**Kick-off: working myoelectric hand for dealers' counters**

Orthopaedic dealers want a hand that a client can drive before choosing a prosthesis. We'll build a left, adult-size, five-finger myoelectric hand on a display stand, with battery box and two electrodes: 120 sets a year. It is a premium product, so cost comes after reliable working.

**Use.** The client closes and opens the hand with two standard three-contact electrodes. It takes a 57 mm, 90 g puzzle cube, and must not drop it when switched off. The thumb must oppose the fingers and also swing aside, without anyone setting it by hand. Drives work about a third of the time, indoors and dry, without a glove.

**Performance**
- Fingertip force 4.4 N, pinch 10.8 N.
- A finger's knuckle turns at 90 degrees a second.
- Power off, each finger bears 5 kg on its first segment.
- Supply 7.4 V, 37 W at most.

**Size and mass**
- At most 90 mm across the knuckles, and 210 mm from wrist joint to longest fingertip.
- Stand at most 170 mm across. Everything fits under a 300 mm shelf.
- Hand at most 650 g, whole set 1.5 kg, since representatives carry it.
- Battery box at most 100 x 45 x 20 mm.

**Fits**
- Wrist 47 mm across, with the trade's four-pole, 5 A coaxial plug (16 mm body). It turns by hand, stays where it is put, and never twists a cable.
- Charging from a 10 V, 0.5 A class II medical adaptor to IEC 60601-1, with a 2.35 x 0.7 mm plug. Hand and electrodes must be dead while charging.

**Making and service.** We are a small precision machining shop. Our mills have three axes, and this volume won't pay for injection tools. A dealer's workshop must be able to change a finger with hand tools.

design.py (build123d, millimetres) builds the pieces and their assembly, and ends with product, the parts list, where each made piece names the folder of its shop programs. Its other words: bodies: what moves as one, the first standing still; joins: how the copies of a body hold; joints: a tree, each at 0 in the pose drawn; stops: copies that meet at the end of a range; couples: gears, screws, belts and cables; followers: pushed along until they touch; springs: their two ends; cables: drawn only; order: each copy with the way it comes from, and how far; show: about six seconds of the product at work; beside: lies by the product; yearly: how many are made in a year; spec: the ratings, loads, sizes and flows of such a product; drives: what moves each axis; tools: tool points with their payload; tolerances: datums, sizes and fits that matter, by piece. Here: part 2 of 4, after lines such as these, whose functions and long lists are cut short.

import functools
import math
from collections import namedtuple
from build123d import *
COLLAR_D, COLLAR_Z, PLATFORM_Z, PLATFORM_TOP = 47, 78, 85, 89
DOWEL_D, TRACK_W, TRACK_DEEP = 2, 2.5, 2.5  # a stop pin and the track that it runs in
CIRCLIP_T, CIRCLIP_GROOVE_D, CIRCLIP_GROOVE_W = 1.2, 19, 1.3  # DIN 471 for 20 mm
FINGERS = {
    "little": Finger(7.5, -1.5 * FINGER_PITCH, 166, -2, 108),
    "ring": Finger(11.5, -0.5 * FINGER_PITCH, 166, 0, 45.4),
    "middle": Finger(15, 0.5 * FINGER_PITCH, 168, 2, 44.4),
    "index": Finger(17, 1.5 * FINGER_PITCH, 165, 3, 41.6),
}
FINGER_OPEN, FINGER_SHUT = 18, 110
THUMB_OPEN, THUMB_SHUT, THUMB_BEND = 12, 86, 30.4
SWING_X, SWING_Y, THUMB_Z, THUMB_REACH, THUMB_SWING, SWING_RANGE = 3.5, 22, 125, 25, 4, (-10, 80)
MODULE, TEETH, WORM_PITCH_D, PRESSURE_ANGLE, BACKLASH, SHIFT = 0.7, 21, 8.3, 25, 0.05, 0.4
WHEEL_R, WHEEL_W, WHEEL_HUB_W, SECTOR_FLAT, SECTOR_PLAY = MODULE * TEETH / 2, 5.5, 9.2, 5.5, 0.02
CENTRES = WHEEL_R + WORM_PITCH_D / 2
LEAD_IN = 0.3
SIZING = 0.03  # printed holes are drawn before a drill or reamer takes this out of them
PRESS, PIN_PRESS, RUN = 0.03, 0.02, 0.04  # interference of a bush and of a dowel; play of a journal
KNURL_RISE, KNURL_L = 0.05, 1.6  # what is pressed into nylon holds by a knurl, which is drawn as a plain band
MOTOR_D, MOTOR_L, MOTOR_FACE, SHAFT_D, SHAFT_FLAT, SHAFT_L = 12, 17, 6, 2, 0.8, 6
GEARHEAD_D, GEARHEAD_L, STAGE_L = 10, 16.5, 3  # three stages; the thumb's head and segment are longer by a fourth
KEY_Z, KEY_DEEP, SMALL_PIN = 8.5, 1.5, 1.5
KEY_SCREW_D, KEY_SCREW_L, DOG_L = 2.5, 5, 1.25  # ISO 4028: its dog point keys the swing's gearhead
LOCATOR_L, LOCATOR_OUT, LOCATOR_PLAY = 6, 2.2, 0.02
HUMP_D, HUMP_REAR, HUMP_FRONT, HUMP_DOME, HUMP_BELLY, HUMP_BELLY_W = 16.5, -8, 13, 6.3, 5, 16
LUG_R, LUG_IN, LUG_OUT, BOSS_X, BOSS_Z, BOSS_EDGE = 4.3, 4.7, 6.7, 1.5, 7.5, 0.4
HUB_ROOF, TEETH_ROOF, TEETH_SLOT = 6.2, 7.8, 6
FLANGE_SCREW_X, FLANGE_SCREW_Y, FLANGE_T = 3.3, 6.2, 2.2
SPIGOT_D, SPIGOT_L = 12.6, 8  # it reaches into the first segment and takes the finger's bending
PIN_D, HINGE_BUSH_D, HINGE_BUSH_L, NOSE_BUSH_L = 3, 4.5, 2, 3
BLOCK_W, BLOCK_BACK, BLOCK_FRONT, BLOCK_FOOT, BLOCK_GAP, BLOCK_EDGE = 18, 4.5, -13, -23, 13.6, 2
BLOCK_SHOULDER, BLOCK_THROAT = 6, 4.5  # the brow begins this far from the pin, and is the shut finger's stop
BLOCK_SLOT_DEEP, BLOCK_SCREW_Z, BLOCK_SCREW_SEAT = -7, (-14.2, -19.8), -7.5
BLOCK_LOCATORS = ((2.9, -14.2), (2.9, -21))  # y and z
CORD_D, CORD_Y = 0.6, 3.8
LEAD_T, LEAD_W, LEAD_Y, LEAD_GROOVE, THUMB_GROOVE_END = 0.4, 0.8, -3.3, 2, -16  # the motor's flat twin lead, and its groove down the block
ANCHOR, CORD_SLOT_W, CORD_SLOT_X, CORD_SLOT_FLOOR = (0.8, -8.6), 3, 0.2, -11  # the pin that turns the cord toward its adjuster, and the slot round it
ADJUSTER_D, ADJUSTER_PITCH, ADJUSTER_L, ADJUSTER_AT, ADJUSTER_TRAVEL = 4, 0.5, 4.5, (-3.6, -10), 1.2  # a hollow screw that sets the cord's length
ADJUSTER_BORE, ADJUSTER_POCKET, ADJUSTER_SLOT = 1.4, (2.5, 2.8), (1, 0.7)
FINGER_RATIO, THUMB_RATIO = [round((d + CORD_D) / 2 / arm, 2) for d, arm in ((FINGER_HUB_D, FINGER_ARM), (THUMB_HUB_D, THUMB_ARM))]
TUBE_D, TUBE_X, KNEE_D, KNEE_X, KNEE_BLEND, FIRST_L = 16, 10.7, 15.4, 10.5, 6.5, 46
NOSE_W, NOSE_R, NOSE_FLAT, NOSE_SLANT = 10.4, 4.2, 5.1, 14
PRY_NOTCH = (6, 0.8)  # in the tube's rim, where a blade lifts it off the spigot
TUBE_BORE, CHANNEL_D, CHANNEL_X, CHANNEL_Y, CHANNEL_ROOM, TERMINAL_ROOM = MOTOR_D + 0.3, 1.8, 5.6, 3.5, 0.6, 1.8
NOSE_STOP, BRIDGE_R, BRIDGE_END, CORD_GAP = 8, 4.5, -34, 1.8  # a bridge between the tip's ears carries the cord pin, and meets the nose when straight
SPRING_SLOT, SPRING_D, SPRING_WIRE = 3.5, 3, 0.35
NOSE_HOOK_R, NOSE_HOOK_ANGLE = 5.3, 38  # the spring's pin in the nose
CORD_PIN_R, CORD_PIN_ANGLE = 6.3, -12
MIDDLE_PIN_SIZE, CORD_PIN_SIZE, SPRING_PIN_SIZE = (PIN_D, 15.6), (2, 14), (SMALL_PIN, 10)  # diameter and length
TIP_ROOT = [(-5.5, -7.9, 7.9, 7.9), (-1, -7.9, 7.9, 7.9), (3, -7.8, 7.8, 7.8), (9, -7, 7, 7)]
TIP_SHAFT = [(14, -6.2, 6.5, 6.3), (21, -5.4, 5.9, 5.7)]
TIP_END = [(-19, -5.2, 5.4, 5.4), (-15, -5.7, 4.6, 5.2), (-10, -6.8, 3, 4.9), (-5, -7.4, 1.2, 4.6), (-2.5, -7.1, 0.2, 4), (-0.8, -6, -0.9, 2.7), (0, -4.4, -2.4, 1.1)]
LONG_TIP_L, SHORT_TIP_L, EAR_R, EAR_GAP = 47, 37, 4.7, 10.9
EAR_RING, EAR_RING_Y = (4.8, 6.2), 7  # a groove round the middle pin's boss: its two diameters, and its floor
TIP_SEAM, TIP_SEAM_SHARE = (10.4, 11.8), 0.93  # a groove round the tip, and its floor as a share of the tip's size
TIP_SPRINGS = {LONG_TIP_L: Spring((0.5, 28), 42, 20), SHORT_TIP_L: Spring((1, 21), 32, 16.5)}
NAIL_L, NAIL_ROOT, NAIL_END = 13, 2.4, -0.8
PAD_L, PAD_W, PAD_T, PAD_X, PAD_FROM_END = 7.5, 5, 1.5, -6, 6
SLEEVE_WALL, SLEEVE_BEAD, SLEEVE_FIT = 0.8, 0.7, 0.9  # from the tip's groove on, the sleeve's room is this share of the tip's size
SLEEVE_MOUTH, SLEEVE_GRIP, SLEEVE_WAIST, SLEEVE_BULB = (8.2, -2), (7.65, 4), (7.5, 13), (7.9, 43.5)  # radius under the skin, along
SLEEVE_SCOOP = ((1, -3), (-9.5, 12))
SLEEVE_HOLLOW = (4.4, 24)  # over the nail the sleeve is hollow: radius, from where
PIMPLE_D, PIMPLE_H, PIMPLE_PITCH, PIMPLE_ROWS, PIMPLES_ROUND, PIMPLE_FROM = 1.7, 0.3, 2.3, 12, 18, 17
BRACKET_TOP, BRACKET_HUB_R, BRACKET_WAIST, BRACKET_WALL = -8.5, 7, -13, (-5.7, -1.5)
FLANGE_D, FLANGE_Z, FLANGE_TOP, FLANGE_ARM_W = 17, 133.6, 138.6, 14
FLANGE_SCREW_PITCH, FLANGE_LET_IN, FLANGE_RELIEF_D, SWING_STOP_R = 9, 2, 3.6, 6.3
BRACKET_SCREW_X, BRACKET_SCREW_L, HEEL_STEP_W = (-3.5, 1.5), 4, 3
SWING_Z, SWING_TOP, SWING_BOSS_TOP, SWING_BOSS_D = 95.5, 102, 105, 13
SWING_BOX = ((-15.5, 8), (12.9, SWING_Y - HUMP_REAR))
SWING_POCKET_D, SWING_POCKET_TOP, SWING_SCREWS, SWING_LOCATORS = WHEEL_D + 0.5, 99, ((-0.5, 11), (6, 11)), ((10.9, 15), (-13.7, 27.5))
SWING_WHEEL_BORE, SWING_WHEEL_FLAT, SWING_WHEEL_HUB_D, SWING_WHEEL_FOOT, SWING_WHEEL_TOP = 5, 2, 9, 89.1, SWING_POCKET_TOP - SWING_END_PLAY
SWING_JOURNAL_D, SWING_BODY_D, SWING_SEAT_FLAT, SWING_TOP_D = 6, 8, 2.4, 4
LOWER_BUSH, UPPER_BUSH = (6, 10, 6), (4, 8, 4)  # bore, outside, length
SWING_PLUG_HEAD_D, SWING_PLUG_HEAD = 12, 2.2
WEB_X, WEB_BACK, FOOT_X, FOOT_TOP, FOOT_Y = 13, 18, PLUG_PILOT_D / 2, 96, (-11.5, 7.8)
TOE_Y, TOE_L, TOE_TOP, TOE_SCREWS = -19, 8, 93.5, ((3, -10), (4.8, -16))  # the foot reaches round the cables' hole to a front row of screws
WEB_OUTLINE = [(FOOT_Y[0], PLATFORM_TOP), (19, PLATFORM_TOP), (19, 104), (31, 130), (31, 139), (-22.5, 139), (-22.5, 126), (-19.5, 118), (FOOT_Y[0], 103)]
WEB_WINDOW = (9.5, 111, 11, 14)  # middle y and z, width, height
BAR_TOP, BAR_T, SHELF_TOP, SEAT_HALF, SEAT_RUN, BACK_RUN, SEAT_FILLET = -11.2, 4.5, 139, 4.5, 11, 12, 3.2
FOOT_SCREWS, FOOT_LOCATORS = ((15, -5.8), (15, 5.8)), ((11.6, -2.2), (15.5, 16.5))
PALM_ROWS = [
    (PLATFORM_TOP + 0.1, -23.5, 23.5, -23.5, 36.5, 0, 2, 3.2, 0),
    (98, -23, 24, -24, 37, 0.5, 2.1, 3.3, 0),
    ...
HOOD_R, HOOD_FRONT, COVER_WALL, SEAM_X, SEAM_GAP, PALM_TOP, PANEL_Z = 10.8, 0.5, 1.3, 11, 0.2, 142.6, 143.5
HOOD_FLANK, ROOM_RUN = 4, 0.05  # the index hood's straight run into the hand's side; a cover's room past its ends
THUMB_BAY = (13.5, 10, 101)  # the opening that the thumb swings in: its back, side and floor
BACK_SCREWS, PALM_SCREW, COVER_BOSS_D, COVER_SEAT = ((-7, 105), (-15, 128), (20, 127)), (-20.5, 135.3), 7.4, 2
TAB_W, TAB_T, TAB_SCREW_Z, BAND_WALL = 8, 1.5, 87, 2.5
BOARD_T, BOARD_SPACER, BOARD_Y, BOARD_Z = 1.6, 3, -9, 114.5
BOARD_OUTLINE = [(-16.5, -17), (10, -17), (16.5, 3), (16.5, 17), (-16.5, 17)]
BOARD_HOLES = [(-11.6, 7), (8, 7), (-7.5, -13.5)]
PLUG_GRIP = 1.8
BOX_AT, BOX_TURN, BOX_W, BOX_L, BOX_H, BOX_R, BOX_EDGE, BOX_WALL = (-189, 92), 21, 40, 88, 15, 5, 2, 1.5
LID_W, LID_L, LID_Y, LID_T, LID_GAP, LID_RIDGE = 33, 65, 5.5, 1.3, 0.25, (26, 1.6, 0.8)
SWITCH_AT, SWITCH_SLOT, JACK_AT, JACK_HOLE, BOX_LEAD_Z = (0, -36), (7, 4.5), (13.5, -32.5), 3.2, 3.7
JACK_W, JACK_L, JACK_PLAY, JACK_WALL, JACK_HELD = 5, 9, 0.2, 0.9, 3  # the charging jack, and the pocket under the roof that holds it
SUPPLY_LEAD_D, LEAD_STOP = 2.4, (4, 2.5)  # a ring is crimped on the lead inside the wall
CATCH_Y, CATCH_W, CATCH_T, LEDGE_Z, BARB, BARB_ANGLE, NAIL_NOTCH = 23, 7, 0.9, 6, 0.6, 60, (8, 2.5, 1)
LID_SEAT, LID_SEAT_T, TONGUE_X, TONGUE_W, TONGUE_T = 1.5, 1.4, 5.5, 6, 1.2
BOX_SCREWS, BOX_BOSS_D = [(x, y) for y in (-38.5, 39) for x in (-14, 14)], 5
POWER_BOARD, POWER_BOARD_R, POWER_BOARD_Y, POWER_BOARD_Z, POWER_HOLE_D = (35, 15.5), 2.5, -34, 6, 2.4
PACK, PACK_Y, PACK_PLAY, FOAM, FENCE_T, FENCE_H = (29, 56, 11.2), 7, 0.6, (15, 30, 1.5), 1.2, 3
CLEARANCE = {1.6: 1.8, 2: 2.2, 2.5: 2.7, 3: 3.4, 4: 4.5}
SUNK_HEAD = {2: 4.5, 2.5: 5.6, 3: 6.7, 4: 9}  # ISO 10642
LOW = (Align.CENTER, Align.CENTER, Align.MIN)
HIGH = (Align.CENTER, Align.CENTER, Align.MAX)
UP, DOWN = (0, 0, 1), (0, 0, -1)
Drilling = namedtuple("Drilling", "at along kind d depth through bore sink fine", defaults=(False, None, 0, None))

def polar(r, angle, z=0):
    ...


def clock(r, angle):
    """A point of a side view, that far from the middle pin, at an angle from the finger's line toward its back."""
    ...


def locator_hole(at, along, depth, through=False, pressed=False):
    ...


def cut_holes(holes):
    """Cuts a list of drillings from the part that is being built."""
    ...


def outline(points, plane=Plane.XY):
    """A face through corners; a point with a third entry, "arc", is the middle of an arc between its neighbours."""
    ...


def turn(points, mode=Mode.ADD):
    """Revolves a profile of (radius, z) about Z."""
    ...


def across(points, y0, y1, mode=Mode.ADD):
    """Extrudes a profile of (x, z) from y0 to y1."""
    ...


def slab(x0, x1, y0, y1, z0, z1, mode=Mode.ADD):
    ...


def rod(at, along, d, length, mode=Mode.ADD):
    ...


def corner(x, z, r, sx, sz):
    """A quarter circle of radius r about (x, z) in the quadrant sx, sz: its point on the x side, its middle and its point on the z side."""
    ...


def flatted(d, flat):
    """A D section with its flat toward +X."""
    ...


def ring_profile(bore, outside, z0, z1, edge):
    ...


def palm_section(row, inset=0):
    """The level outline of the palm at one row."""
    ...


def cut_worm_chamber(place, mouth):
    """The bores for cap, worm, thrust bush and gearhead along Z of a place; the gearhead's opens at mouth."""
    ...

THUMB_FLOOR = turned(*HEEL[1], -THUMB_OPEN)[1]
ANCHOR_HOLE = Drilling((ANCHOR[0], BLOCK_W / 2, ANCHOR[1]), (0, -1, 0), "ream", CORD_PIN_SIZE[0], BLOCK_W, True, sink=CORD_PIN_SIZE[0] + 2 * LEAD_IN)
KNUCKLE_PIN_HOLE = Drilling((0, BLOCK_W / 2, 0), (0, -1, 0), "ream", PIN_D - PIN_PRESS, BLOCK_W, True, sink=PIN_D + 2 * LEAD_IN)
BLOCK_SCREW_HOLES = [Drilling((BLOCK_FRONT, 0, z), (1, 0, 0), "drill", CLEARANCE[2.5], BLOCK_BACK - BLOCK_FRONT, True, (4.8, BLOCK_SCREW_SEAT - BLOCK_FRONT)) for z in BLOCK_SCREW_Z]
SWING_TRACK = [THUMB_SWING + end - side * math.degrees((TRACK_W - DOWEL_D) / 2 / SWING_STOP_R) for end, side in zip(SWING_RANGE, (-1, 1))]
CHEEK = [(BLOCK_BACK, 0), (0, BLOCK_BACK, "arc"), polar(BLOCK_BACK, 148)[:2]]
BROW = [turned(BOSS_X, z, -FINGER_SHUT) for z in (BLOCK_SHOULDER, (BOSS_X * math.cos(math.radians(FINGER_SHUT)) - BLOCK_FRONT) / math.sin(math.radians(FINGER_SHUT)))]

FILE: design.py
BLOCK_LOCATOR_HOLES = [locator_hole((BLOCK_BACK, y, z), (-1, 0, 0), LOCATOR_L - LOCATOR_OUT, pressed=True) for y, z in BLOCK_LOCATORS]
BLOCK_ADJUSTER_HOLE, BRACKET_ADJUSTER_HOLE = (Drilling((x, CORD_Y, ADJUSTER_AT[1]), (1, 0, 0), "tap", ADJUSTER_D, ADJUSTER_AT[0] + ADJUSTER_TRAVEL - x, fine=ADJUSTER_PITCH) for x in (BLOCK_FRONT, BRACKET_TOP))
BRACKET_SCREW_HOLES = [Drilling((x, -BRACKET_HUB_R - 0.3, -THUMB_REACH), (0, 1, 0), "tap", 3, BRACKET_HUB_R + 0.3 - SWING_SEAT_FLAT, True) for x in BRACKET_SCREW_X]
HEEL_STEP_Y = (BLOCK_GAP - HEEL_STEP_W) / 2


def cut_floor_slot(y, end, width, floor):
    """A slot in the fork's floor, open at the back."""
    with BuildSketch(Plane.XY.offset(floor)) as slot:
        SlotCenterPoint((BLOCK_BACK, y), (end, y), width)
    extrude(slot.sketch, -SECTOR_FLAT - floor, dir=UP, mode=Mode.SUBTRACT)


def make_knuckle_block():
    with BuildPart() as block:
        across([*CHEEK, *BROW, (BLOCK_FRONT, BLOCK_FOOT), (BLOCK_BACK, BLOCK_FOOT)], -BLOCK_W / 2, BLOCK_W / 2)
        fillet(block.edges().filter_by(Axis.Y).sort_by_distance((BROW[0][0], 0, BROW[0][1]))[0], BLOCK_THROAT)
        fillet(block.edges().filter_by(Axis.Z).group_by(Axis.X)[0], BLOCK_EDGE)
        slab(-20, 10, -BLOCK_GAP / 2, BLOCK_GAP / 2, -SECTOR_FLAT, 10, Mode.SUBTRACT)
        slab(-20, -WHEEL_R, -TEETH_SLOT / 2, TEETH_SLOT / 2, BLOCK_SLOT_DEEP, 0, Mode.SUBTRACT)  # dirt falls out here
        slab(BLOCK_BACK - LEAD_GROOVE, 10, LEAD_Y - LEAD_GROOVE / 2, LEAD_Y + LEAD_GROOVE / 2, -30, 0, Mode.SUBTRACT)
        cut_floor_slot(CORD_Y, CORD_SLOT_X, CORD_SLOT_W, CORD_SLOT_FLOOR)
        cut_holes([ANCHOR_HOLE, KNUCKLE_PIN_HOLE, BLOCK_ADJUSTER_HOLE, *BLOCK_SCREW_HOLES, *BLOCK_LOCATOR_HOLES])
    return block.part


def make_thumb_bracket():
    half, slot = BLOCK_W / 2, TEETH_SLOT / 2
    with BuildPart() as bracket:
        across([*CHEEK, (BRACKET_TOP, BRACKET_WALL[1]), (BRACKET_TOP, -40), (BLOCK_BACK, -40)], -half, half)
        plan = [(half, 10), (-half, 10), (-half, BRACKET_WAIST), (-BRACKET_HUB_R, -THUMB_REACH), (0, -THUMB_REACH - BRACKET_HUB_R, "arc"), (BRACKET_HUB_R, -THUMB_REACH), (half, BRACKET_WAIST)]
        extrude(outline(plan, Plane.YZ), 20, both=True, mode=Mode.INTERSECT)
        slab(BRACKET_WALL[0], 10, -BLOCK_GAP / 2, BLOCK_GAP / 2, -SECTOR_FLAT, 10, Mode.SUBTRACT)
        slab(-20, 10, -BLOCK_GAP / 2, BLOCK_GAP / 2, BRACKET_WALL[1], 10, Mode.SUBTRACT)
        slab(-20, 10, -slot, slot, -SECTOR_FLAT, 10, Mode.SUBTRACT)
        with BuildSketch(Plane.YZ.offset(BRACKET_TOP)):
            with Locations((0, -SECTOR_FLAT - 1)):
                SlotOverall(12, TEETH_SLOT, rotation=90)
        extrude(amount=2, mode=Mode.SUBTRACT)
        with BuildSketch(Plane.YZ.offset(BLOCK_BACK)):  # the lead lies in this groove under the dome
            SlotCenterPoint((LEAD_Y, -SECTOR_FLAT), (LEAD_Y, THUMB_GROOVE_END), LEAD_GROOVE)
        extrude(amount=-LEAD_GROOVE, mode=Mode.SUBTRACT)
        extrude(outline(flatted(SWING_JOURNAL_D, SWING_SEAT_FLAT), Plane((0, 0, -THUMB_REACH), x_dir=(0, -1, 0), z_dir=(1, 0, 0))), 20, both=True, mode=Mode.SUBTRACT)
        with BuildSketch(mode=Mode.PRIVATE) as track:  # for the swing stop
            SlotArc(CenterArc((0, 0), SWING_STOP_R, SWING_TRACK[0], SWING_TRACK[1] - SWING_TRACK[0], mode=Mode.PRIVATE), TRACK_W)
        extrude(Plane((BRACKET_TOP, 0, -THUMB_REACH), x_dir=DOWN, z_dir=(-1, 0, 0)) * track.sketch, TRACK_DEEP, dir=(1, 0, 0), mode=Mode.SUBTRACT)
        cut_floor_slot(CORD_Y, CORD_SLOT_X, CORD_SLOT_W, CORD_SLOT_FLOOR)
        for s in (1, -1):  # the heels' stop faces
            cut_floor_slot(s * HEEL_STEP_Y, 0, HEEL_STEP_W, THUMB_FLOOR)
        cut_holes([ANCHOR_HOLE, KNUCKLE_PIN_HOLE, BRACKET_ADJUSTER_HOLE, *BRACKET_SCREW_HOLES])
    return bracket.part


ADJUSTER_OUTSIDE = [(ADJUSTER_D / 2 - 0.3, 0), (ADJUSTER_D / 2, 0.3), (ADJUSTER_D / 2, ADJUSTER_L - 0.3), (ADJUSTER_D / 2 - 0.3, ADJUSTER_L)]


def make_cord_adjuster():
    with BuildPart() as screw:
        turn([(0, 0), *ADJUSTER_OUTSIDE, (0, ADJUSTER_L)])
        cut_holes([Drilling((0, 0, ADJUSTER_L), DOWN, "drill", ADJUSTER_BORE, ADJUSTER_L, True, ADJUSTER_POCKET)])  # the cord's knot lies in the pocket
        with Locations((0, 0, ADJUSTER_L)):
            Box(ADJUSTER_SLOT[0], 2 * ADJUSTER_D, ADJUSTER_SLOT[1], align=HIGH, mode=Mode.SUBTRACT)
    return screw.part


# ================================================================ first segment and tips
NOSE_HOOK, CORD_PIN = clock(NOSE_HOOK_R, NOSE_HOOK_ANGLE), clock(CORD_PIN_R, CORD_PIN_ANGLE)
MOTOR_END = MOTOR_FACE + GEARHEAD_L + MOTOR_L
SPIGOT_SOCKET = Drilling((CENTRES, 0, HUMP_FRONT), UP, "ream", SPIGOT_D - SIZING, SPIGOT_L + 0.2, sink=SPIGOT_D + LEAD_IN)


def nose_holes(length):
    return [
        Drilling((KNEE_X, NOSE_W / 2, length), (0, -1, 0), "ream", HINGE_BUSH_D - SIZING, NOSE_W, True, sink=HINGE_BUSH_D + 2 * LEAD_IN),
        Drilling((KNEE_X + NOSE_HOOK[0], NOSE_W / 2, length + NOSE_HOOK[1]), (0, -1, 0), "drill", SMALL_PIN - SIZING, NOSE_W, True),
    ]


def tip_holes(length):
    x, z = TIP_SPRINGS[length].hook
    return [
        Drilling((0, 8.5, 0), (0, -1, 0), "ream", PIN_D - SIZING, 17, True),
        Drilling((CORD_PIN[0], 8, CORD_PIN[1]), (0, -1, 0), "ream", CORD_PIN_SIZE[0] - SIZING, 16, True),
        Drilling((x, 6, z), (0, -1, 0), "drill", SMALL_PIN - SIZING, 12, True),
    ]


def digit_segment(longer):
    length, motor_end, bore = FIRST_L + longer, MOTOR_END + longer, CENTRES + TUBE_BORE / 2
    knee = lambda radius, angle: tuple(a + b for a, b in zip((KNEE_X, length), clock(radius, angle)))
    with BuildPart() as segment:
        rod((TUBE_X, 0, HUMP_FRONT), UP, TUBE_D, length - KNEE_BLEND - HUMP_FRONT)
        for x, z, d in ((TUBE_X, length - KNEE_BLEND, TUBE_D), (KNEE_X, length, KNEE_D)):
            with BuildSketch(Plane((x, 0, z))):
                Circle(d / 2)
        loft()
        revolve(outline([(KNEE_X, length), *corner(KNEE_X, length, KNEE_D / 2, 1, 1)], Plane.XZ), Axis((KNEE_X, 0, 0), UP))
        with BuildSketch(Plane.XY.offset(HUMP_FRONT)):  # screw flange
            with Locations((BOSS_X, 0)):
                RectangleRounded(7, HUMP_BELLY_W, 1.5, align=(Align.MIN, Align.CENTER))
        extrude(amount=FLANGE_T)
        revolve(outline([(CENTRES, 0), (bore, 0), (bore, motor_end - 0.3), (bore - 0.5, motor_end + 0.2), (CENTRES, motor_end + 0.2)], Plane.XZ), Axis((CENTRES, 0, 0), UP), mode=Mode.SUBTRACT)
        rod((KNEE_X, 0, 0), UP, 7, motor_end + TERMINAL_ROOM, Mode.SUBTRACT)
        with BuildSketch(Plane.XY.offset(HUMP_FRONT)):  # cord and lead run straight along either side of this channel
            with Locations((CHANNEL_X - CHANNEL_D / 2, 0)):
                RectangleRounded(5, 2 * CHANNEL_Y + CHANNEL_D, CHANNEL_D / 2, align=(Align.MIN, Align.CENTER))
        extrude(amount=motor_end + CHANNEL_ROOM - HUMP_FRONT, mode=Mode.SUBTRACT)
        shoulder = [(20, length - NOSE_FLAT), (KNEE_X, length - NOSE_FLAT), (0, length - NOSE_FLAT - KNEE_X * math.tan(math.radians(NOSE_SLANT)))]
        for y in (NOSE_W / 2, -NOSE_W):  # room for the ears
            across([*shoulder, (0, 60), (20, 60)], y, y + NOSE_W / 2, Mode.SUBTRACT)
        for s in (1, -1):
            rod((FLANGE_SCREW_X, s * FLANGE_SCREW_Y, 0), UP, CLEARANCE[1.6] + 0.1, 16, Mode.SUBTRACT)
        saddle = [knee(NOSE_R, NOSE_STOP), (*knee(NOSE_R, -70), "arc"), knee(NOSE_R, -140)]  # the cord lies on it while the tip is near straight
        across([knee(10, NOSE_STOP), *saddle, (KNEE_X - 5, length - 4.5), (0, length - 7.5), (0, 60)], -10, 10, Mode.SUBTRACT)  # the bridge's path
        slab(0, 20, -SPRING_SLOT / 2, SPRING_SLOT / 2, length - 3, 60, Mode.SUBTRACT)
        rod((CHANNEL_X, CHANNEL_Y, motor_end), UP, CHANNEL_D - 0.1, 3.5, Mode.SUBTRACT)  # the cord's way out
        with BuildSketch(Plane.YZ.offset(CENTRES)):
            with Locations((0, HUMP_FRONT)):
                SlotOverall(PRY_NOTCH[0], 2 * PRY_NOTCH[1])
        extrude(amount=TUBE_D, mode=Mode.SUBTRACT)
        cut_holes([SPIGOT_SOCKET, *nose_holes(length)])
    return segment.part


def make_first_segment():
    return digit_segment(0)


def make_thumb_segment():
    return digit_segment(STAGE_L)


def tip_form(length, share=1, between=None):
    """The tip's skin, or that share of it round its own middle line; whole, or between two places along it."""
    shaft = [row for row in TIP_SHAFT if row[0] < length + TIP_END[0][0] - 3]
    sections = []
    for z, palm, back, half in [*TIP_ROOT, *shaft, *[(length + z, *rest) for z, *rest in TIP_END]]:
        points = [((palm + back) / 2 + (back - palm) / 2 * c, half * s, z) for c, s, _ in (polar(share, 180 + 30 * k) for k in range(12))]
        sections.append(Wire([Edge.make_spline(points, periodic=True, parameters=list(range(13)))]))
    with BuildPart() as form:
        add(Solid.make_loft(sections))
        if between:
            slab(-10, 10, -10, 10, *between, Mode.INTERSECT)
    return form.part


def tip(length):
    socket, (hook_x, hook_z) = TUBE_D / 2 + 0.3, TIP_SPRINGS[length].hook
    skin, seam_floor = tip_form(length), tip_form(length, TIP_SEAM_SHARE, TIP_SEAM)
    gap_back, gap_palm = [(10, -8), (10, 6.6), clock(socket, 35)], [(-4.4, 9.3), (-10, 9.8), (-10, -8)]
    with BuildPart() as finger:
        add(skin)
        slab(-10, 10, -10, 10, *TIP_SEAM, Mode.SUBTRACT)  # a sleeve's bead sits in this groove
        add(seam_floor)
        across([clock(EAR_R, 105), (0, -EAR_R, "arc"), clock(EAR_R, -90), (-5.2, 7), (-9, 11), (-9, 60), (9, 60), (9, 8.5), (4.9, 6)], -10, 10, Mode.INTERSECT)  # the ears
        bridge = [(*clock(socket, 20), "arc"), clock(socket, NOSE_STOP), clock(BRIDGE_R, NOSE_STOP), (0, BRIDGE_R, "arc"), clock(BRIDGE_R, BRIDGE_END)]
        across([*gap_back, *bridge, *gap_palm], -EAR_GAP / 2, EAR_GAP / 2, Mode.SUBTRACT)
        across([*gap_back, (0, socket + 0.5, "arc"), clock(socket + 0.7, -22), *gap_palm], CHANNEL_Y - CORD_GAP / 2, CHANNEL_Y + CORD_GAP / 2, Mode.SUBTRACT)  # the cord goes round its pin here
        spring_way = [(1.3, 0), (9, 0), (9, TIP_SEAM[0]), (5.3, TIP_SEAM[0]), (hook_x + 1.9, hook_z - 1), (hook_x + 1.5, hook_z + 1.6), (hook_x - 1.9, hook_z + 1.6)]
        across(spring_way, -SPRING_SLOT / 2, SPRING_SLOT / 2, Mode.SUBTRACT)
        across([(NAIL_ROOT, length - NAIL_L), (NAIL_END, length), (9, length), (9, length - NAIL_L - 3)], -10, 10, Mode.SUBTRACT)  # the nail
        with BuildSketch(Plane.YZ.offset(PAD_X)):
            with Locations((0, length - PAD_FROM_END)):
                SlotOverall(PAD_L + 0.4, PAD_W + 0.4, rotation=90)
        extrude(amount=-4, mode=Mode.SUBTRACT)
        with BuildSketch(Plane.XZ.offset(EAR_RING_Y), Plane.ZX.offset(EAR_RING_Y)):
            Circle(EAR_RING[1] / 2)
            Circle(EAR_RING[0] / 2, mode=Mode.SUBTRACT)
        extrude(amount=2, mode=Mode.SUBTRACT)
        cut_holes(tip_holes(length))
    return finger.part


def make_long_tip():
    return tip(LONG_TIP_L)


def make_short_tip():
    return tip(SHORT_TIP_L)


def knurled_pin_profile(d, length):
    """A pin that goes in plain end first, with a knurled band at its last end."""
    r, band, edge = d / 2, (d + KNURL_RISE) / 2, d / 10
    return [(0, 0), (r - edge, 0), (r, edge), (r, length - KNURL_L - 0.2), (band, length - KNURL_L), (band, length), (0, length)]


def knurled_pin(size):
    with BuildPart() as pin:
        turn(knurled_pin_profile(*size))
    return pin.part


def make_middle_pin():
    return knurled_pin(MIDDLE_PIN_SIZE)


def make_cord_pin():
    return knurled_pin(CORD_PIN_SIZE)


def make_spring_pin():
    return knurled_pin(SPRING_PIN_SIZE)


def make_tip_pad():
    with BuildPart() as pad:
        with BuildSketch():
            SlotOverall(PAD_L, PAD_W)
        extrude(amount=PAD_T)
    return pad.part


def sleeve_profile(out):
    """The sleeve's outside, or with out = 0 the line under its skin."""
    mouth, grip, waist, (r, z) = [(r + out, z) for r, z in (SLEEVE_MOUTH, SLEEVE_GRIP, SLEEVE_WAIST, SLEEVE_BULB)]
    return [(0, mouth[1]), mouth, (*grip, "arc"), waist, *corner(0, z, r, 1, 1)]


def sleeve_room():
    """The sleeve's inside as moulded: a skirt over the joint, a closed bead for the tip's groove, and a shank that is stretched over the tip."""
    bead = (TIP_SEAM[0] + 0.1, TIP_SEAM[1] - 0.1)
    forms = [tip_form(LONG_TIP_L, SLEEVE_FIT * TIP_SEAM_SHARE, bead), tip_form(LONG_TIP_L, SLEEVE_FIT, (bead[1], 60))]
    with BuildPart() as room:
        turn(sleeve_profile(0))
        slab(-10, 10, -10, 10, bead[0], 60, Mode.SUBTRACT)
        add(forms)
        turn([(0, SLEEVE_HOLLOW[1]), SLEEVE_HOLLOW, *corner(0, SLEEVE_BULB[1], SLEEVE_HOLLOW[0], 1, 1)])
    return room.part


def sleeve(pimpled):
    room = sleeve_room()
    (r0, z0), (r1, z1), (r2, z2), ((x0, u0), (x1, u1)) = SLEEVE_MOUTH, SLEEVE_WAIST, SLEEVE_BULB, SLEEVE_SCOOP
    with BuildPart() as pimple:
        with BuildSketch():
            RegularPolygon(PIMPLE_D / 2, 6)
        extrude(amount=PIMPLE_H + 0.15, taper=40)
    with BuildPart() as cot:
        turn(sleeve_profile(SLEEVE_WALL))
        with Locations((0, 0, z0 + 0.4)):
            Torus(r0 + SLEEVE_WALL - 0.05, SLEEVE_BEAD)  # rolled rim
        add(room, mode=Mode.SUBTRACT)
        across([(x0, u0), (x1, u1), (-12, u1), (-12, -8), (x0, -8)], -12, 12, Mode.SUBTRACT)  # scooped out under the joint
        if pimpled:
            places = []
            for row in range(PIMPLE_ROWS):
                z = PIMPLE_FROM + row * PIMPLE_PITCH
                r = r1 + (r2 - r1) * (z - z1) / (z2 - z1) + SLEEVE_WALL
                places += [Plane(polar(r - 0.15, a, z), z_dir=polar(1, a)) for a in (360 * (k + 0.5) / PIMPLES_ROUND for k in range(PIMPLES_ROUND))]
            with Locations(*places):  # a moulded knurl of low pyramids
                add(pimple.part)
    return cot.part


def make_plain_sleeve():
    return sleeve(False)


def make_pimpled_sleeve():
    return sleeve(True)


# ================================================================ places of the digits
BLOCKS = {name: Pos(f.x, f.y, f.z) * Rot(0, 0, f.splay) for name, f in FINGERS.items()}
SWING = Pos(SWING_X, SWING_Y, 0) * Rot(0, 0, -THUMB_SWING)
BLOCKS["thumb"] = SWING * Location(Plane((-THUMB_REACH, 0, THUMB_Z), x_dir=DOWN, z_dir=(-1, 0, 0)))
BENDS = {name: f.bend for name, f in FINGERS.items()} | {"thumb": THUMB_BEND}
CURLS = {name: FINGER_RATIO * (f.bend - FINGER_OPEN) for name, f in FINGERS.items()} | {"thumb": THUMB_RATIO * (THUMB_BEND - THUMB_OPEN)}
DIGITS = list(BLOCKS)
TIP_LENGTHS = {name: SHORT_TIP_L if name in ("little", "thumb") else LONG_TIP_L for name in DIGITS}
FIRSTS = {name: BLOCKS[name] * Rot(0, -BENDS[name], 0) for name in DIGITS}
LONGER = {name: STAGE_L if name == "thumb" else 0 for name in DIGITS}
KNEES = {name: FIRSTS[name] * Pos(KNEE_X, 0, FIRST_L + LONGER[name]) for name in DIGITS}
TIPS = {name: KNEES[name] * Rot(0, -CURLS[name], 0) for name in DIGITS}
SWING_DRIVE = Location(Plane((SWING_X, SWING_Y, SWING_Z), x_dir=(-1, 0, 0), z_dir=(0, -1, 0)))
DRIVES = {name: place * Pos(CENTRES, 0, 0) for name, place in (FIRSTS | {"swing": SWING_DRIVE}).items()}
WORM_TURNS = {name: 180 - TEETH * (90 - bend) for name, bend in BENDS.items()} | {"swing": 180 + TEETH * THUMB_SWING}  # so that each worm meshes


def point(place, *xyz):
    return (place * Pos(*xyz)).position


def way(place, *xyz):
    return point(place, *xyz) - place.position


def spring_ends(name):
    """The middle of each hook's wire, on the far side of its pin."""
    x, z = TIP_SPRINGS[TIP_LENGTHS[name]].hook
    a, b = point(KNEES[name], NOSE_HOOK[0], 0, NOSE_HOOK[1]), point(TIPS[name], x, 0, z)
    step = (b - a).normalized() * (SMALL_PIN + SPRING_WIRE) / 2
    return a - step, b + step


def spring_length(name):
    a, b = spring_ends(name)
    return round((b - a).length, 2)


def make_return_spring(name):
    with BuildPart() as spring:
        Cylinder(SPRING_D / 2, spring_length(name), align=LOW)
        Hole(SPRING_D / 2 - SPRING_WIRE)
        with Locations((0, 0, 0), (0, 0, spring_length(name))):
            Box(SPRING_D - 2 * SPRING_WIRE - 0.1, SPRING_D, 2 * SMALL_PIN + SPRING_WIRE, mode=Mode.SUBTRACT)
    return spring.part


# ================================================================ thumb swing
SWING_HOUSING_HOLES = [Drilling((x, y, PLATFORM_TOP), UP, "tap", 2.5, 5.5) for x, y in SWING_SCREWS]
SWING_LOCATOR_HOLES = [locator_hole((x, y, PLATFORM_TOP), UP, LOCATOR_OUT + 0.3) for x, y in SWING_LOCATORS]
LOWER_BUSH_SEAT = Drilling((SWING_X, SWING_Y, SWING_BOSS_TOP), DOWN, "ream", LOWER_BUSH[1], LOWER_BUSH[2], True, sink=LOWER_BUSH[1] + 2 * LEAD_IN)
SWING_KEY_HOLE = Drilling((SWING_BOX[0][0], SWING_Y - KEY_Z, SWING_Z), (1, 0, 0), "tap", KEY_SCREW_D, 3, True)


def make_swing_housing():
    (x0, y0), (x1, y1) = SWING_BOX
    with BuildPart() as housing:
        plan = [(x0, y0), (x1, y0), (x1, SWING_Y + 4), (SWING_X + 4.5, y1 + 2), (SWING_X - 3.5, y1 + 2), (SWING_X - 5.5, y1), (x0 + 1, y1), (x0, y1 - 1)]
        extrude(outline(plan, Plane.XY.offset(PLATFORM_TOP)), SWING_TOP - PLATFORM_TOP, dir=UP)
        rod((SWING_X, SWING_Y, SWING_TOP), UP, SWING_BOSS_D, SWING_BOSS_TOP - SWING_TOP)
        rod((SWING_X, SWING_Y, PLATFORM_TOP), UP, SWING_POCKET_D, SWING_POCKET_TOP - PLATFORM_TOP, Mode.SUBTRACT)
        cut_worm_chamber(DRIVES["swing"], SWING_Y - y0)
        cut_holes([*SWING_HOUSING_HOLES, *SWING_LOCATOR_HOLES, LOWER_BUSH_SEAT, SWING_KEY_HOLE])
    return housing.part


SWING_STEPS = [  # diameter, from, to
    (SWING_WHEEL_BORE + PRESS, SWING_WHEEL_FOOT + 0.5, SWING_WHEEL_TOP),
    (SWING_JOURNAL_D - 0.03, SWING_WHEEL_TOP, SWING_BOSS_TOP),
    (SWING_BODY_D, SWING_BOSS_TOP, THUMB_Z - BLOCK_BACK),
    (SWING_JOURNAL_D - 0.03, THUMB_Z - BLOCK_BACK, THUMB_Z - BRACKET_TOP - 0.3),
    (SWING_TOP_D - 0.03, THUMB_Z - BRACKET_TOP - 0.3, FLANGE_TOP - 0.5),
]
SWING_FLATS = [(SWING_WHEEL_FLAT + PRESS / 2, *SWING_STEPS[0][1:]), (SWING_SEAT_FLAT - 0.02, *SWING_STEPS[3][1:])]


def spigot_profile():
    points = [(d / 2, z) for d, z0, z1 in SWING_STEPS for z in (z0, z1)]
    (r0, z0), (r1, z1) = points[0], points[-1]
    return [(0, z0), (r0 - 0.3, z0), (r0, z0 + 0.3), *points[1:-1], (r1, z1 - 0.3), (r1 - 0.3, z1), (0, z1)]


def make_swing_spigot():
    with BuildPart() as spigot:
        turn(spigot_profile())
        for flat, z0, z1 in SWING_FLATS:
            slab(flat, 10, -5, 5, z0, z1, Mode.SUBTRACT)
    return spigot.part


FLANGE_SCREW_Z, FLANGE_END = (FLANGE_Z + FLANGE_TOP) / 2, WEB_X + FLANGE_LET_IN
FLANGE_SCREWS = [SWING_Y + s * FLANGE_SCREW_PITCH / 2 for s in (1, -1)]
UPPER_BUSH_SEAT = Drilling((SWING_X, SWING_Y, FLANGE_Z), UP, "ream", UPPER_BUSH[1], FLANGE_TOP - FLANGE_Z, True, sink=UPPER_BUSH[1] + 2 * LEAD_IN)
SWING_STOP_HOLE = Drilling((SWING_X + SWING_STOP_R, SWING_Y, FLANGE_Z), UP, "ream", DOWEL_D - PIN_PRESS, FLANGE_TOP - FLANGE_Z, True, sink=DOWEL_D + 2 * LEAD_IN)
FLANGE_HOLES = [Drilling((FLANGE_END, y, FLANGE_SCREW_Z), (-1, 0, 0), "tap", 2, 4) for y in FLANGE_SCREWS]


def make_swing_flange():
    with BuildPart() as flange:
        with BuildSketch(Plane.XY.offset(FLANGE_Z)):
            with Locations((SWING_X, SWING_Y)):
                Circle(FLANGE_D / 2)
                Rectangle(FLANGE_END - SWING_X, FLANGE_ARM_W - RUN, align=(Align.MIN, Align.CENTER))
        extrude(amount=FLANGE_TOP - FLANGE_Z)
        cut_holes([UPPER_BUSH_SEAT, SWING_STOP_HOLE, *FLANGE_HOLES])
    return flange.part

# ================================================================ frame
BOARD = Location(Plane((WEB_X - BOARD_SPACER, BOARD_Y, BOARD_Z), x_dir=(0, -1, 0), z_dir=(-1, 0, 0)))
FLANGE_SCREW_SEAT = FLANGE_END + 5
SEAT_HOLES = [Drilling(tuple(point(BLOCKS[name], BLOCK_BACK, 0, z)), tuple(way(BLOCKS[name], 1, 0, 0)), "tap", 2.5, BAR_T + 0.5, True) for name in FINGERS for z in BLOCK_SCREW_Z]
SEAT_LOCATOR_HOLES = [locator_hole(tuple(point(BLOCKS[name], BLOCK_BACK, y, z)), tuple(way(BLOCKS[name], 1, 0, 0)), BAR_T + 0.5, True) for name in FINGERS for y, z in BLOCK_LOCATORS]
WEB_HOLES = [
    *[Drilling((WEB_X, *tuple(point(BOARD, x, y, 0))[1:]), (1, 0, 0), "tap", 2, WEB_BACK - WEB_X, True) for x, y in BOARD_HOLES],
    *[Drilling((WEB_X, y, z), (1, 0, 0), "tap", 2.5, WEB_BACK - WEB_X, True) for y, z in BACK_SCREWS],
]
PALM_SCREW_HOLE = Drilling((WEB_X, *PALM_SCREW), (1, 0, 0), "tap", 2.5, 8, True)
SHELF_BACK = FINGERS["index"].x + BLOCK_BACK + BAR_T + 1
SHELF_HOLES = [Drilling((SHELF_BACK, y, FLANGE_SCREW_Z), (-1, 0, 0), "drill", CLEARANCE[2], SHELF_BACK - WEB_X, True, (4, SHELF_BACK - FLANGE_SCREW_SEAT)) for y in FLANGE_SCREWS]
FOOT_HOLES = [Drilling((x, y, PLATFORM_TOP), UP, "tap", 3, 7) for x, y in FOOT_SCREWS]
TOE_HOLES = [Drilling((x, y, PLATFORM_TOP), UP, "drill", CLEARANCE[3], TOE_TOP - PLATFORM_TOP, True) for x, y in TOE_SCREWS]
FOOT_LOCATOR_HOLES = [locator_hole((x, y, PLATFORM_TOP), UP, LOCATOR_OUT + 0.3) for x, y in FOOT_LOCATORS]


def bar_edge(depth, run):
    """The seats of the four blocks in plan, or a line that far behind them, from little finger to index."""
    return [tuple(point(BLOCKS[name], BLOCK_BACK + depth, y, 0))[:2] for name in FINGERS for y in (-SEAT_HALF if name == "little" else -run, SEAT_HALF)]


def make_palm_frame():
    seats, back, middle = bar_edge(0, SEAT_RUN), bar_edge(BAR_T, BACK_RUN), FINGERS["middle"]
    with BuildPart() as frame:
        with BuildSketch(Plane.XY.offset(SHELF_TOP)) as bar:
            add(outline(seats + back[::-1]))
            fillet([v for v in bar.vertices() if any(math.dist((v.X, v.Y), p) < 0.01 for p in seats[2::2] + back[1:-1:2])], SEAT_FILLET)
        extrude(amount=middle.z + BAR_TOP - SHELF_TOP, dir=UP)
        for side in (1, -1):  # the middle finger's seat stands highest
            slab(0, 40, middle.y + side * (SEAT_HALF + 1), side * 50, FINGERS["index"].z + BAR_TOP, 180, Mode.SUBTRACT)
        with BuildSketch(Plane.XY.offset(FLANGE_Z)) as shelf:
            add(outline([(WEB_X, back[0][1]), (WEB_X, back[-1][1]), *back[::-1]]))
            fillet([v for v in shelf.vertices() if any(math.dist((v.X, v.Y), p) < 0.01 for p in back[1:-1:2])], SEAT_FILLET)
        extrude(amount=SHELF_TOP - FLANGE_Z, dir=UP)
        with BuildSketch(Plane.YZ.offset(WEB_X)):
            add(outline(WEB_OUTLINE))
            with Locations(WEB_WINDOW[:2]):
                RectangleRounded(*WEB_WINDOW[2:], 3.5, mode=Mode.SUBTRACT)
        extrude(amount=WEB_BACK - WEB_X, dir=(1, 0, 0))
        foot = [(WEB_BACK, FOOT_Y[0]), (WEB_BACK, FOOT_Y[1]), (FOOT_X, FOOT_Y[1]), *corner(0, 0, FOOT_X, 1, -1), (0, TOE_Y), (TOE_L, TOE_Y)]
        extrude(outline(foot, Plane.XY.offset(PLATFORM_TOP)), FOOT_TOP - PLATFORM_TOP, dir=UP)
        slab(0, TOE_L, TOE_Y, FOOT_Y[1], TOE_TOP, FOOT_TOP, Mode.SUBTRACT)
        with BuildSketch(Plane.YZ.offset(WEB_X)):  # the swing flange's seat, with relieved corners
            with Locations((SWING_Y, FLANGE_Z)):
                Rectangle(FLANGE_ARM_W, 10, align=(Align.CENTER, Align.MIN))
                with GridLocations(FLANGE_ARM_W - FLANGE_RELIEF_D, 0, 2, 1):
                    Circle(FLANGE_RELIEF_D / 2)
        extrude(amount=FLANGE_LET_IN, mode=Mode.SUBTRACT)
        cut_holes([*SEAT_HOLES, *SEAT_LOCATOR_HOLES, *WEB_HOLES, PALM_SCREW_HOLE, *SHELF_HOLES, *FOOT_HOLES, *TOE_HOLES, *FOOT_LOCATOR_HOLES])
    return frame.part


# ================================================================ covers
@functools.cache
def palm_form(inset):
    rows = [(row[0] + ROOM_RUN * (inset > 0) * (k // (len(PALM_ROWS) - 1) - (k == 0)), *row[1:]) for k, row in enumerate(PALM_ROWS)]  # a room runs past both ends
    return Solid.make_loft([palm_section(row, inset) for row in rows])


BACK_SCREW_SEAT = WEB_BACK + COVER_SEAT


def make_back_cover():
    with BuildPart() as room:
        add(palm_form(COVER_WALL))
        for y, z in BACK_SCREWS:
            rod((WEB_BACK, y, z), (1, 0, 0), COVER_BOSS_D, 20, Mode.SUBTRACT)
    with BuildPart() as cover:
        add(palm_form(0))
        add(room.part, mode=Mode.SUBTRACT)
        across([(-40, 80), (SEAM_X + SEAM_GAP, 80), (SEAM_X + SEAM_GAP, PANEL_Z), (HOOD_FRONT, PANEL_Z), (HOOD_FRONT + 1, 190), (-40, 190)], -50, 50, Mode.SUBTRACT)
        slab(-40, THUMB_BAY[0], THUMB_BAY[1], 50, THUMB_BAY[2], 190, Mode.SUBTRACT)
        for y, z in BACK_SCREWS:
            rod((WEB_BACK, y, z), (1, 0, 0), CLEARANCE[2.5] + 0.1, 5, Mode.SUBTRACT)
            rod((BACK_SCREW_SEAT, y, z), (1, 0, 0), 5.2, 20, Mode.SUBTRACT)
    return cover.part


PALM_SCREW_SEAT, THUMB_LEAD_GAP = WEB_X - COVER_SEAT, (6.5, 110, 119)
TAB_X = -COLLAR_D / 2 - 0.1


def make_palm_cover():
    bay_x, bay_y, bay_z = THUMB_BAY
    with BuildPart() as room:
        add(palm_form(COVER_WALL))
        slab(-40, 40, -50, 50, PALM_TOP - COVER_WALL, 190, Mode.SUBTRACT)
        slab(-40, 40, bay_y - COVER_WALL, 50, 80, 190, Mode.SUBTRACT)
        rod((WEB_X, *PALM_SCREW), (-1, 0, 0), COVER_BOSS_D - 0.4, 40, Mode.SUBTRACT)
    with BuildPart() as under_bay:  # the band round the thumb's root is thicker
        add(palm_form(BAND_WALL))
        slab(-40, 40, 0, 50, 80, bay_z + 0.2, Mode.INTERSECT)
    with BuildPart() as cover:
        add(palm_form(0))
        add(room.part, mode=Mode.SUBTRACT)
        add(under_bay.part, mode=Mode.SUBTRACT)
        slab(SEAM_X, 50, -50, 50, 80, 190, Mode.SUBTRACT)
        slab(-40, 40, -50, 50, PALM_TOP, 190, Mode.SUBTRACT)
        slab(-40, 40, bay_y, 50, bay_z + 0.2 + COVER_WALL, 190, Mode.SUBTRACT)
        slab(SWING_BOX[0][0] - 0.5, 40, bay_y + 0.01, SWING_BOX[1][1] + 2.5, bay_z - 1, 110, Mode.SUBTRACT)  # the swing housing is the bay's floor
        slab(SWING_BOX[0][0] - 0.5, 40, 0, bay_y + 1, bay_z - 1, SWING_TOP + 0.5, Mode.SUBTRACT)
        rod((SWING_X - CENTRES, SWING_BOX[1][1], SWING_Z), (0, 1, 0), SWING_PLUG_HEAD_D + 0.6, SWING_PLUG_HEAD + 0.3, Mode.SUBTRACT)
        slab(THUMB_LEAD_GAP[0], 40, 0, 20, *THUMB_LEAD_GAP[1:], Mode.SUBTRACT)
        slab(4.5, 40, -34.5, 20, PALM_TOP - COVER_WALL - 4, 190, Mode.SUBTRACT)  # the fingers' leads come in here
        rod((WEB_X, *PALM_SCREW), (-1, 0, 0), COVER_BOSS_D - 0.4, 10)
        rod((WEB_X, *PALM_SCREW), (-1, 0, 0), CLEARANCE[2.5] + 0.1, 5, Mode.SUBTRACT)
        rod((PALM_SCREW_SEAT, *PALM_SCREW), (-1, 0, 0), 4.9, 40, Mode.SUBTRACT)
        slab(TAB_X - TAB_T, TAB_X, -TAB_W / 2, TAB_W / 2, PLATFORM_Z - 1, PLATFORM_TOP + 3)
        slab(TAB_X, TAB_X + 1.2, -TAB_W / 2, TAB_W / 2, PLATFORM_TOP + 0.2, PLATFORM_TOP + 3)
        rod((TAB_X, 0, TAB_SCREW_Z), (-1, 0, 0), CLEARANCE[2.5] + 0.1, 5, Mode.SUBTRACT)
    return cover.part


# ================================================================ boards and plugs
def make_control_board():
    with BuildPart() as board:
        with BuildSketch():
            add(outline(BOARD_OUTLINE))
            with Locations(*BOARD_HOLES):
                Circle(CLEARANCE[2] / 2, mode=Mode.SUBTRACT)
        extrude(amount=BOARD_T, dir=UP)
    return board.part


POWER_HOLES = [(x, y - POWER_BOARD_Y) for x, y in BOX_SCREWS[:2]]
SWITCH_PINS, SWITCH_LEGS = (-2, 0, 2), (-4.1, 4.1)
LEAD_PADS, JACK_PADS = [(8.2, -5.6), (8.2, -1.9)], [(8.4, 3.1), (8.4, 5.9)]
JACK_CORNER, JACK_CORNER_R = (JACK_AT[0] - JACK_W / 2 - 0.5, JACK_AT[1] - POWER_BOARD_Y - JACK_W / 2 - 0.5), 1  # the board is cut away round the jack


def make_power_board():
    with BuildPart() as board:
        with BuildSketch():
            RectangleRounded(*POWER_BOARD, POWER_BOARD_R)
            with Locations(JACK_CORNER):
                RectangleRounded(20, 20, JACK_CORNER_R, align=Align.MIN, mode=Mode.SUBTRACT)
            with Locations(*POWER_HOLES):
                Circle(POWER_HOLE_D / 2, mode=Mode.SUBTRACT)
            for d, spots in ((0.9, SWITCH_PINS), (1.5, SWITCH_LEGS)):
                with Locations(*[(SWITCH_AT[0] + x, SWITCH_AT[1] - POWER_BOARD_Y) for x in spots]):
                    Circle(d / 2, mode=Mode.SUBTRACT)
        extrude(amount=BOARD_T)
    return board.part


def make_socket(size):
    w, d, h = size
    with BuildPart() as socket:
        Box(w, d, h, align=LOW)
        slab(0.5 - w / 2, w / 2 - 0.5, 0.5 - d / 2, d / 2 - 0.5, 1, h, Mode.SUBTRACT)
        slab(-0.4, 0.4, 0, d / 2, 1.5, h, Mode.SUBTRACT)  # keyway
    return socket.part


def make_plug(size):
    w, d, h = size
    with BuildPart() as plug:
        slab(0.49 - w / 2, w / 2 - 0.49, 0.5 - d / 2, d / 2 - 0.5, 1, h)  # held by friction
        slab(-0.35, 0.35, 0, d / 2, 2, h)
        slab(-w / 2, w / 2, -d / 2, d / 2, h, h + PLUG_GRIP)
    return plug.part


# ================================================================ battery box
BOX = Pos(*BOX_AT, 0) * Rot(0, 0, BOX_TURN)
BOX_SCREW_SEAT, JACK_Z = 2.6, BOX_H - BOX_WALL - JACK_L
LID_FRONT, LID_REAR, LID_UNDER = LID_Y - LID_L / 2, LID_Y + LID_L / 2, BOX_H - LID_T


def make_battery_box():
    inner, roof = (BOX_W - 2 * BOX_WALL, BOX_L - 2 * BOX_WALL), BOX_H - BOX_WALL
    with BuildPart() as box:
        with BuildSketch():
            RectangleRounded(BOX_W, BOX_L, BOX_R)
        extrude(amount=BOX_H)
        fillet(box.edges().group_by(Axis.Z)[-1], BOX_EDGE)
        with BuildSketch():
            RectangleRounded(*inner, BOX_R - BOX_WALL)
        extrude(amount=roof, mode=Mode.SUBTRACT)
        slab(-inner[0] / 2 - 0.1, inner[0] / 2 + 0.1, LID_FRONT + 2, LID_REAR - 2, LEDGE_Z, roof - 0.2)  # the sides' ledges
        slab(-LID_W / 2 - 1, LID_W / 2 + 1, LID_FRONT - 1, LID_REAR + 1.5, LID_UNDER - LID_SEAT_T, roof + 0.1)
        slab(-NAIL_NOTCH[0] / 2 - 1, NAIL_NOTCH[0] / 2 + 1, LID_REAR - LID_SEAT, inner[1] / 2 + 0.1, LID_UNDER - NAIL_NOTCH[2] - 1, roof + 0.1)
        for x, y in BOX_SCREWS:
            foot = POWER_BOARD_Z + BOARD_T * (y < 0)
            rod((x, y, foot), UP, BOX_BOSS_D, roof - foot + 0.1)
            rod((x, y, foot), UP, 1.75, roof - 0.8 - foot, Mode.SUBTRACT)
        with Locations((*JACK_AT, roof)):  # the jack's pocket
            Box(JACK_W + 2 * (JACK_PLAY + JACK_WALL), JACK_W + 2 * (JACK_PLAY + JACK_WALL), JACK_HELD, align=HIGH)
            Box(JACK_W + 2 * JACK_PLAY, JACK_W + 2 * JACK_PLAY, JACK_L, align=HIGH, mode=Mode.SUBTRACT)
        slab(-LID_W / 2 - LID_GAP, LID_W / 2 + LID_GAP, LID_FRONT - LID_GAP, LID_REAR + LID_GAP, LID_UNDER, BOX_H, Mode.SUBTRACT)
        slab(-LID_W / 2 - LID_GAP, LID_W / 2 + LID_GAP, LID_FRONT + LID_SEAT, LID_REAR - LID_SEAT, 0, BOX_H, Mode.SUBTRACT)
        slab(-NAIL_NOTCH[0] / 2, NAIL_NOTCH[0] / 2, LID_Y, LID_REAR + LID_GAP + NAIL_NOTCH[1], LID_UNDER - NAIL_NOTCH[2], BOX_H, Mode.SUBTRACT)  # a nail gets under the lid here
        with Locations((*SWITCH_AT, roof)):
            Box(*SWITCH_SLOT, 5, mode=Mode.SUBTRACT)
        rod((*JACK_AT, roof - 1), UP, JACK_HOLE, 5, Mode.SUBTRACT)
        rod((0, -BOX_L / 2 - 1, BOX_LEAD_Z), (0, 1, 0), SUPPLY_LEAD_D + 0.3, 4, Mode.SUBTRACT)
    return box.part


def make_battery_floor():
    with BuildPart() as floor:
        with BuildSketch():
            RectangleRounded(BOX_W - 2 * BOX_WALL - 0.4, BOX_L - 2 * BOX_WALL - 0.4, BOX_R - BOX_WALL)
        extrude(amount=BOX_WALL)
        with BuildSketch(Plane.XY.offset(BOX_WALL)):  # a fence round the pack
            with Locations((0, PACK_Y)):
                Rectangle(PACK[0] + PACK_PLAY + 2 * FENCE_T, PACK[1] + PACK_PLAY + 2 * FENCE_T)
                Rectangle(PACK[0] + PACK_PLAY, PACK[1] + PACK_PLAY, mode=Mode.SUBTRACT)
            with Locations((0, CATCH_Y)):  # room for the lid's catches
                Rectangle(BOX_W, CATCH_W + 2, mode=Mode.SUBTRACT)
        extrude(amount=FENCE_H)
        rod((*JACK_AT, 0), UP, JACK_W - 1, JACK_Z)  # bears the push of the charger's plug
        stop, wall = LEAD_STOP[0] / 2 + 0.1, BOX_WALL - BOX_L / 2
        slab(-stop - FENCE_T, stop + FENCE_T, wall + 0.2, wall + LEAD_STOP[1] + 0.1 + FENCE_T, 0, POWER_BOARD_Z - 0.2)  # a cradle for the lead's ring
        slab(-stop, stop, wall, wall + LEAD_STOP[1] + 0.1, BOX_LEAD_Z - stop, POWER_BOARD_Z, Mode.SUBTRACT)
        slab(-SUPPLY_LEAD_D / 2 - 0.1, SUPPLY_LEAD_D / 2 + 0.1, wall, wall + 5, BOX_LEAD_Z - stop, POWER_BOARD_Z, Mode.SUBTRACT)
        for x, y in BOX_SCREWS:
            rod((x, y, 0), UP, 6.2, BOX_SCREW_SEAT + 1.2)
            rod((x, y, 0), UP, 4.4, POWER_BOARD_Z)
            rod((x, y, 0), UP, 4.5, BOX_SCREW_SEAT, Mode.SUBTRACT)
            rod((x, y, 0), UP, 2.4, POWER_BOARD_Z, Mode.SUBTRACT)
    return floor.part


def make_battery_lid():
    side, rise, tongue_top = LID_W / 2, math.tan(math.radians(90 - BARB_ANGLE)), LID_UNDER - LID_SEAT_T - LID_GAP
    with BuildPart() as lid:
        slab(-side, side, LID_FRONT, LID_REAR, LID_UNDER, BOX_H)
        with BuildSketch(Plane.XY.offset(BOX_H)):
            with Locations((0, LID_REAR - 4)):
                SlotOverall(*LID_RIDGE[:2])
        extrude(amount=LID_RIDGE[2])
        for s in (1, -1):  # two rigid tongues hook under the roof at the front, and two catches hold the rear
            x0, x1, post = s * (TONGUE_X - TONGUE_W / 2), s * (TONGUE_X + TONGUE_W / 2), LID_FRONT + LID_SEAT + 0.5
            slab(x0, x1, post, post + 1.5, tongue_top - TONGUE_T, LID_UNDER)
            slab(x0, x1, LID_FRONT, post, tongue_top - TONGUE_T, tongue_top)
            hook = [(side - CATCH_T, LID_UNDER), (side, LID_UNDER), (side, LEDGE_Z + LID_GAP * rise - 0.05), (side + LID_GAP + BARB, LEDGE_Z - BARB * rise - 0.05), (side, LEDGE_Z - 2.4), (side - CATCH_T, LEDGE_Z - 2.4)]
            across([(s * x, z) for x, z in hook], CATCH_Y - CATCH_W / 2, CATCH_Y + CATCH_W / 2)
    return lid.part


# ================================================================ bought parts
def gearmotor_case(longer):
    head, can, joint, end = (GEARHEAD_D - RUN) / 2, MOTOR_D / 2, MOTOR_FACE + GEARHEAD_L + longer, MOTOR_END + longer
    with BuildPart() as case:
        turn([(0, MOTOR_FACE), (head - 0.2, MOTOR_FACE), (head, MOTOR_FACE + 0.2), (head, joint), (can - 0.2, joint), (can, joint + 0.2), (can, end - 0.4), (can - 0.4, end), (0, end)])
        rod((0, 0, MOTOR_FACE), UP, SHAFT_D + RUN, 4, Mode.SUBTRACT)
        rod((GEARHEAD_D / 2, 0, KEY_Z), (-1, 0, 0), SMALL_PIN + 0.02, KEY_DEEP, Mode.SUBTRACT)
        for s in (1, -1):  # solder tags
            slab(-0.5, 0.5, s * 1.7, s * 2, end, end + 1)
    return case.part


def make_gearmotor_case():
    return gearmotor_case(0)


def make_thumb_gearmotor_case():
    return gearmotor_case(STAGE_L)


def make_gearmotor_shaft():
    with BuildPart() as shaft:
        rod((0, 0, MOTOR_FACE - SHAFT_L), UP, SHAFT_D, SHAFT_L + 3.95)
        slab(SHAFT_FLAT, 2, -2, 2, 0, MOTOR_FACE - 0.1, Mode.SUBTRACT)
    return shaft.part


def make_screw(kind, d, length):
    """A socket screw as the standard has it, its shank toward -Z."""
    shank = [(0, -length), (0.38 * d, -length), (d / 2, 0.12 * d - length)]
    with BuildPart() as screw:
        if kind == "ISO4762":
            r, top = {1.6: 1.5, 2: 1.9, 2.5: 2.25, 3: 2.75, 4: 3.5}[d], d
            turn([*shank, (d / 2, 0), (r, 0), (r, 0.9 * d), (r - 0.08 * d, d), (0, d)])
        elif kind == "ISO7380":
            top = 1.4
            turn([*shank, (d / 2, 0), (2.35, 0), (2.35, 0.25), (1.8, 0.98, "arc"), (1, top), (0, top)])
        elif kind == "ISO10642":
            top = 0
            turn([*shank, (d / 2, (d - SUNK_HEAD[d]) / 2), (SUNK_HEAD[d] / 2, 0), (0, 0)])
        else:
            top = 0
            turn([*shank, (d / 2, 0), (0, 0)])
        with BuildSketch(Plane.XY.offset(top)):
            RegularPolygon(d * {"ISO4762": 0.42, "ISO4026": 0.23}.get(kind, 0.31), 6, major_radius=False)
        extrude(amount=-0.45 * d, mode=Mode.SUBTRACT)
    return screw.part


def make_key_screw():
    grub = make_screw("ISO4026", KEY_SCREW_D, KEY_SCREW_L - DOG_L)
    with BuildPart() as screw:
        add(grub)
        rod((0, 0, -KEY_SCREW_L), UP, SMALL_PIN, DOG_L)
    return screw.part


def make_tapping_screw():
    with BuildPart() as screw:
        turn([(0, -9.5), (0.2, -9.5), (1.1, -7.75), (1.1, 0), (2.1, 0), (2.1, 1.05), (1.4, 1.8), (0, 1.8)])
        with Locations((0, 0, 1.8)):
            Box(2, 0.5, 1.6, mode=Mode.SUBTRACT)
            Box(0.5, 2, 1.6, mode=Mode.SUBTRACT)
    return screw.part


def make_pin(d, length):
    with BuildPart() as pin:
        Cylinder(d / 2, length, align=LOW)
        chamfer(pin.edges().filter_by(GeomType.CIRCLE), d / 10)
    return pin.part


def make_sleeve_part(bore, outside, length, edge):
    with BuildPart() as bush:
        turn(ring_profile(bore, outside, 0, length, edge))
    return bush.part


def make_circlip():
    inner, wide, lug, gap = CIRCLIP_GROOVE_D / 2, 2.6, 4, 3.6
    with BuildPart() as ring:
        with BuildSketch():
            with Locations((0, 0.2 * wide)):
                Circle(inner + 0.8 * wide)
            with Locations(*[(s * (gap + lug) / 2, -0.6 * inner) for s in (1, -1)]):
                Rectangle(lug, inner + lug, align=(Align.CENTER, Align.MAX))
            Circle(inner + lug, mode=Mode.INTERSECT)
            Circle(inner, mode=Mode.SUBTRACT)
            Rectangle(gap, inner + 2 * lug, align=(Align.CENTER, Align.MAX), mode=Mode.SUBTRACT)
            with Locations(*[(s * (gap + lug) / 2, -10.85) for s in (1, -1)]):
                Circle(1, mode=Mode.SUBTRACT)
        extrude(amount=CIRCLIP_T)
    return ring.part
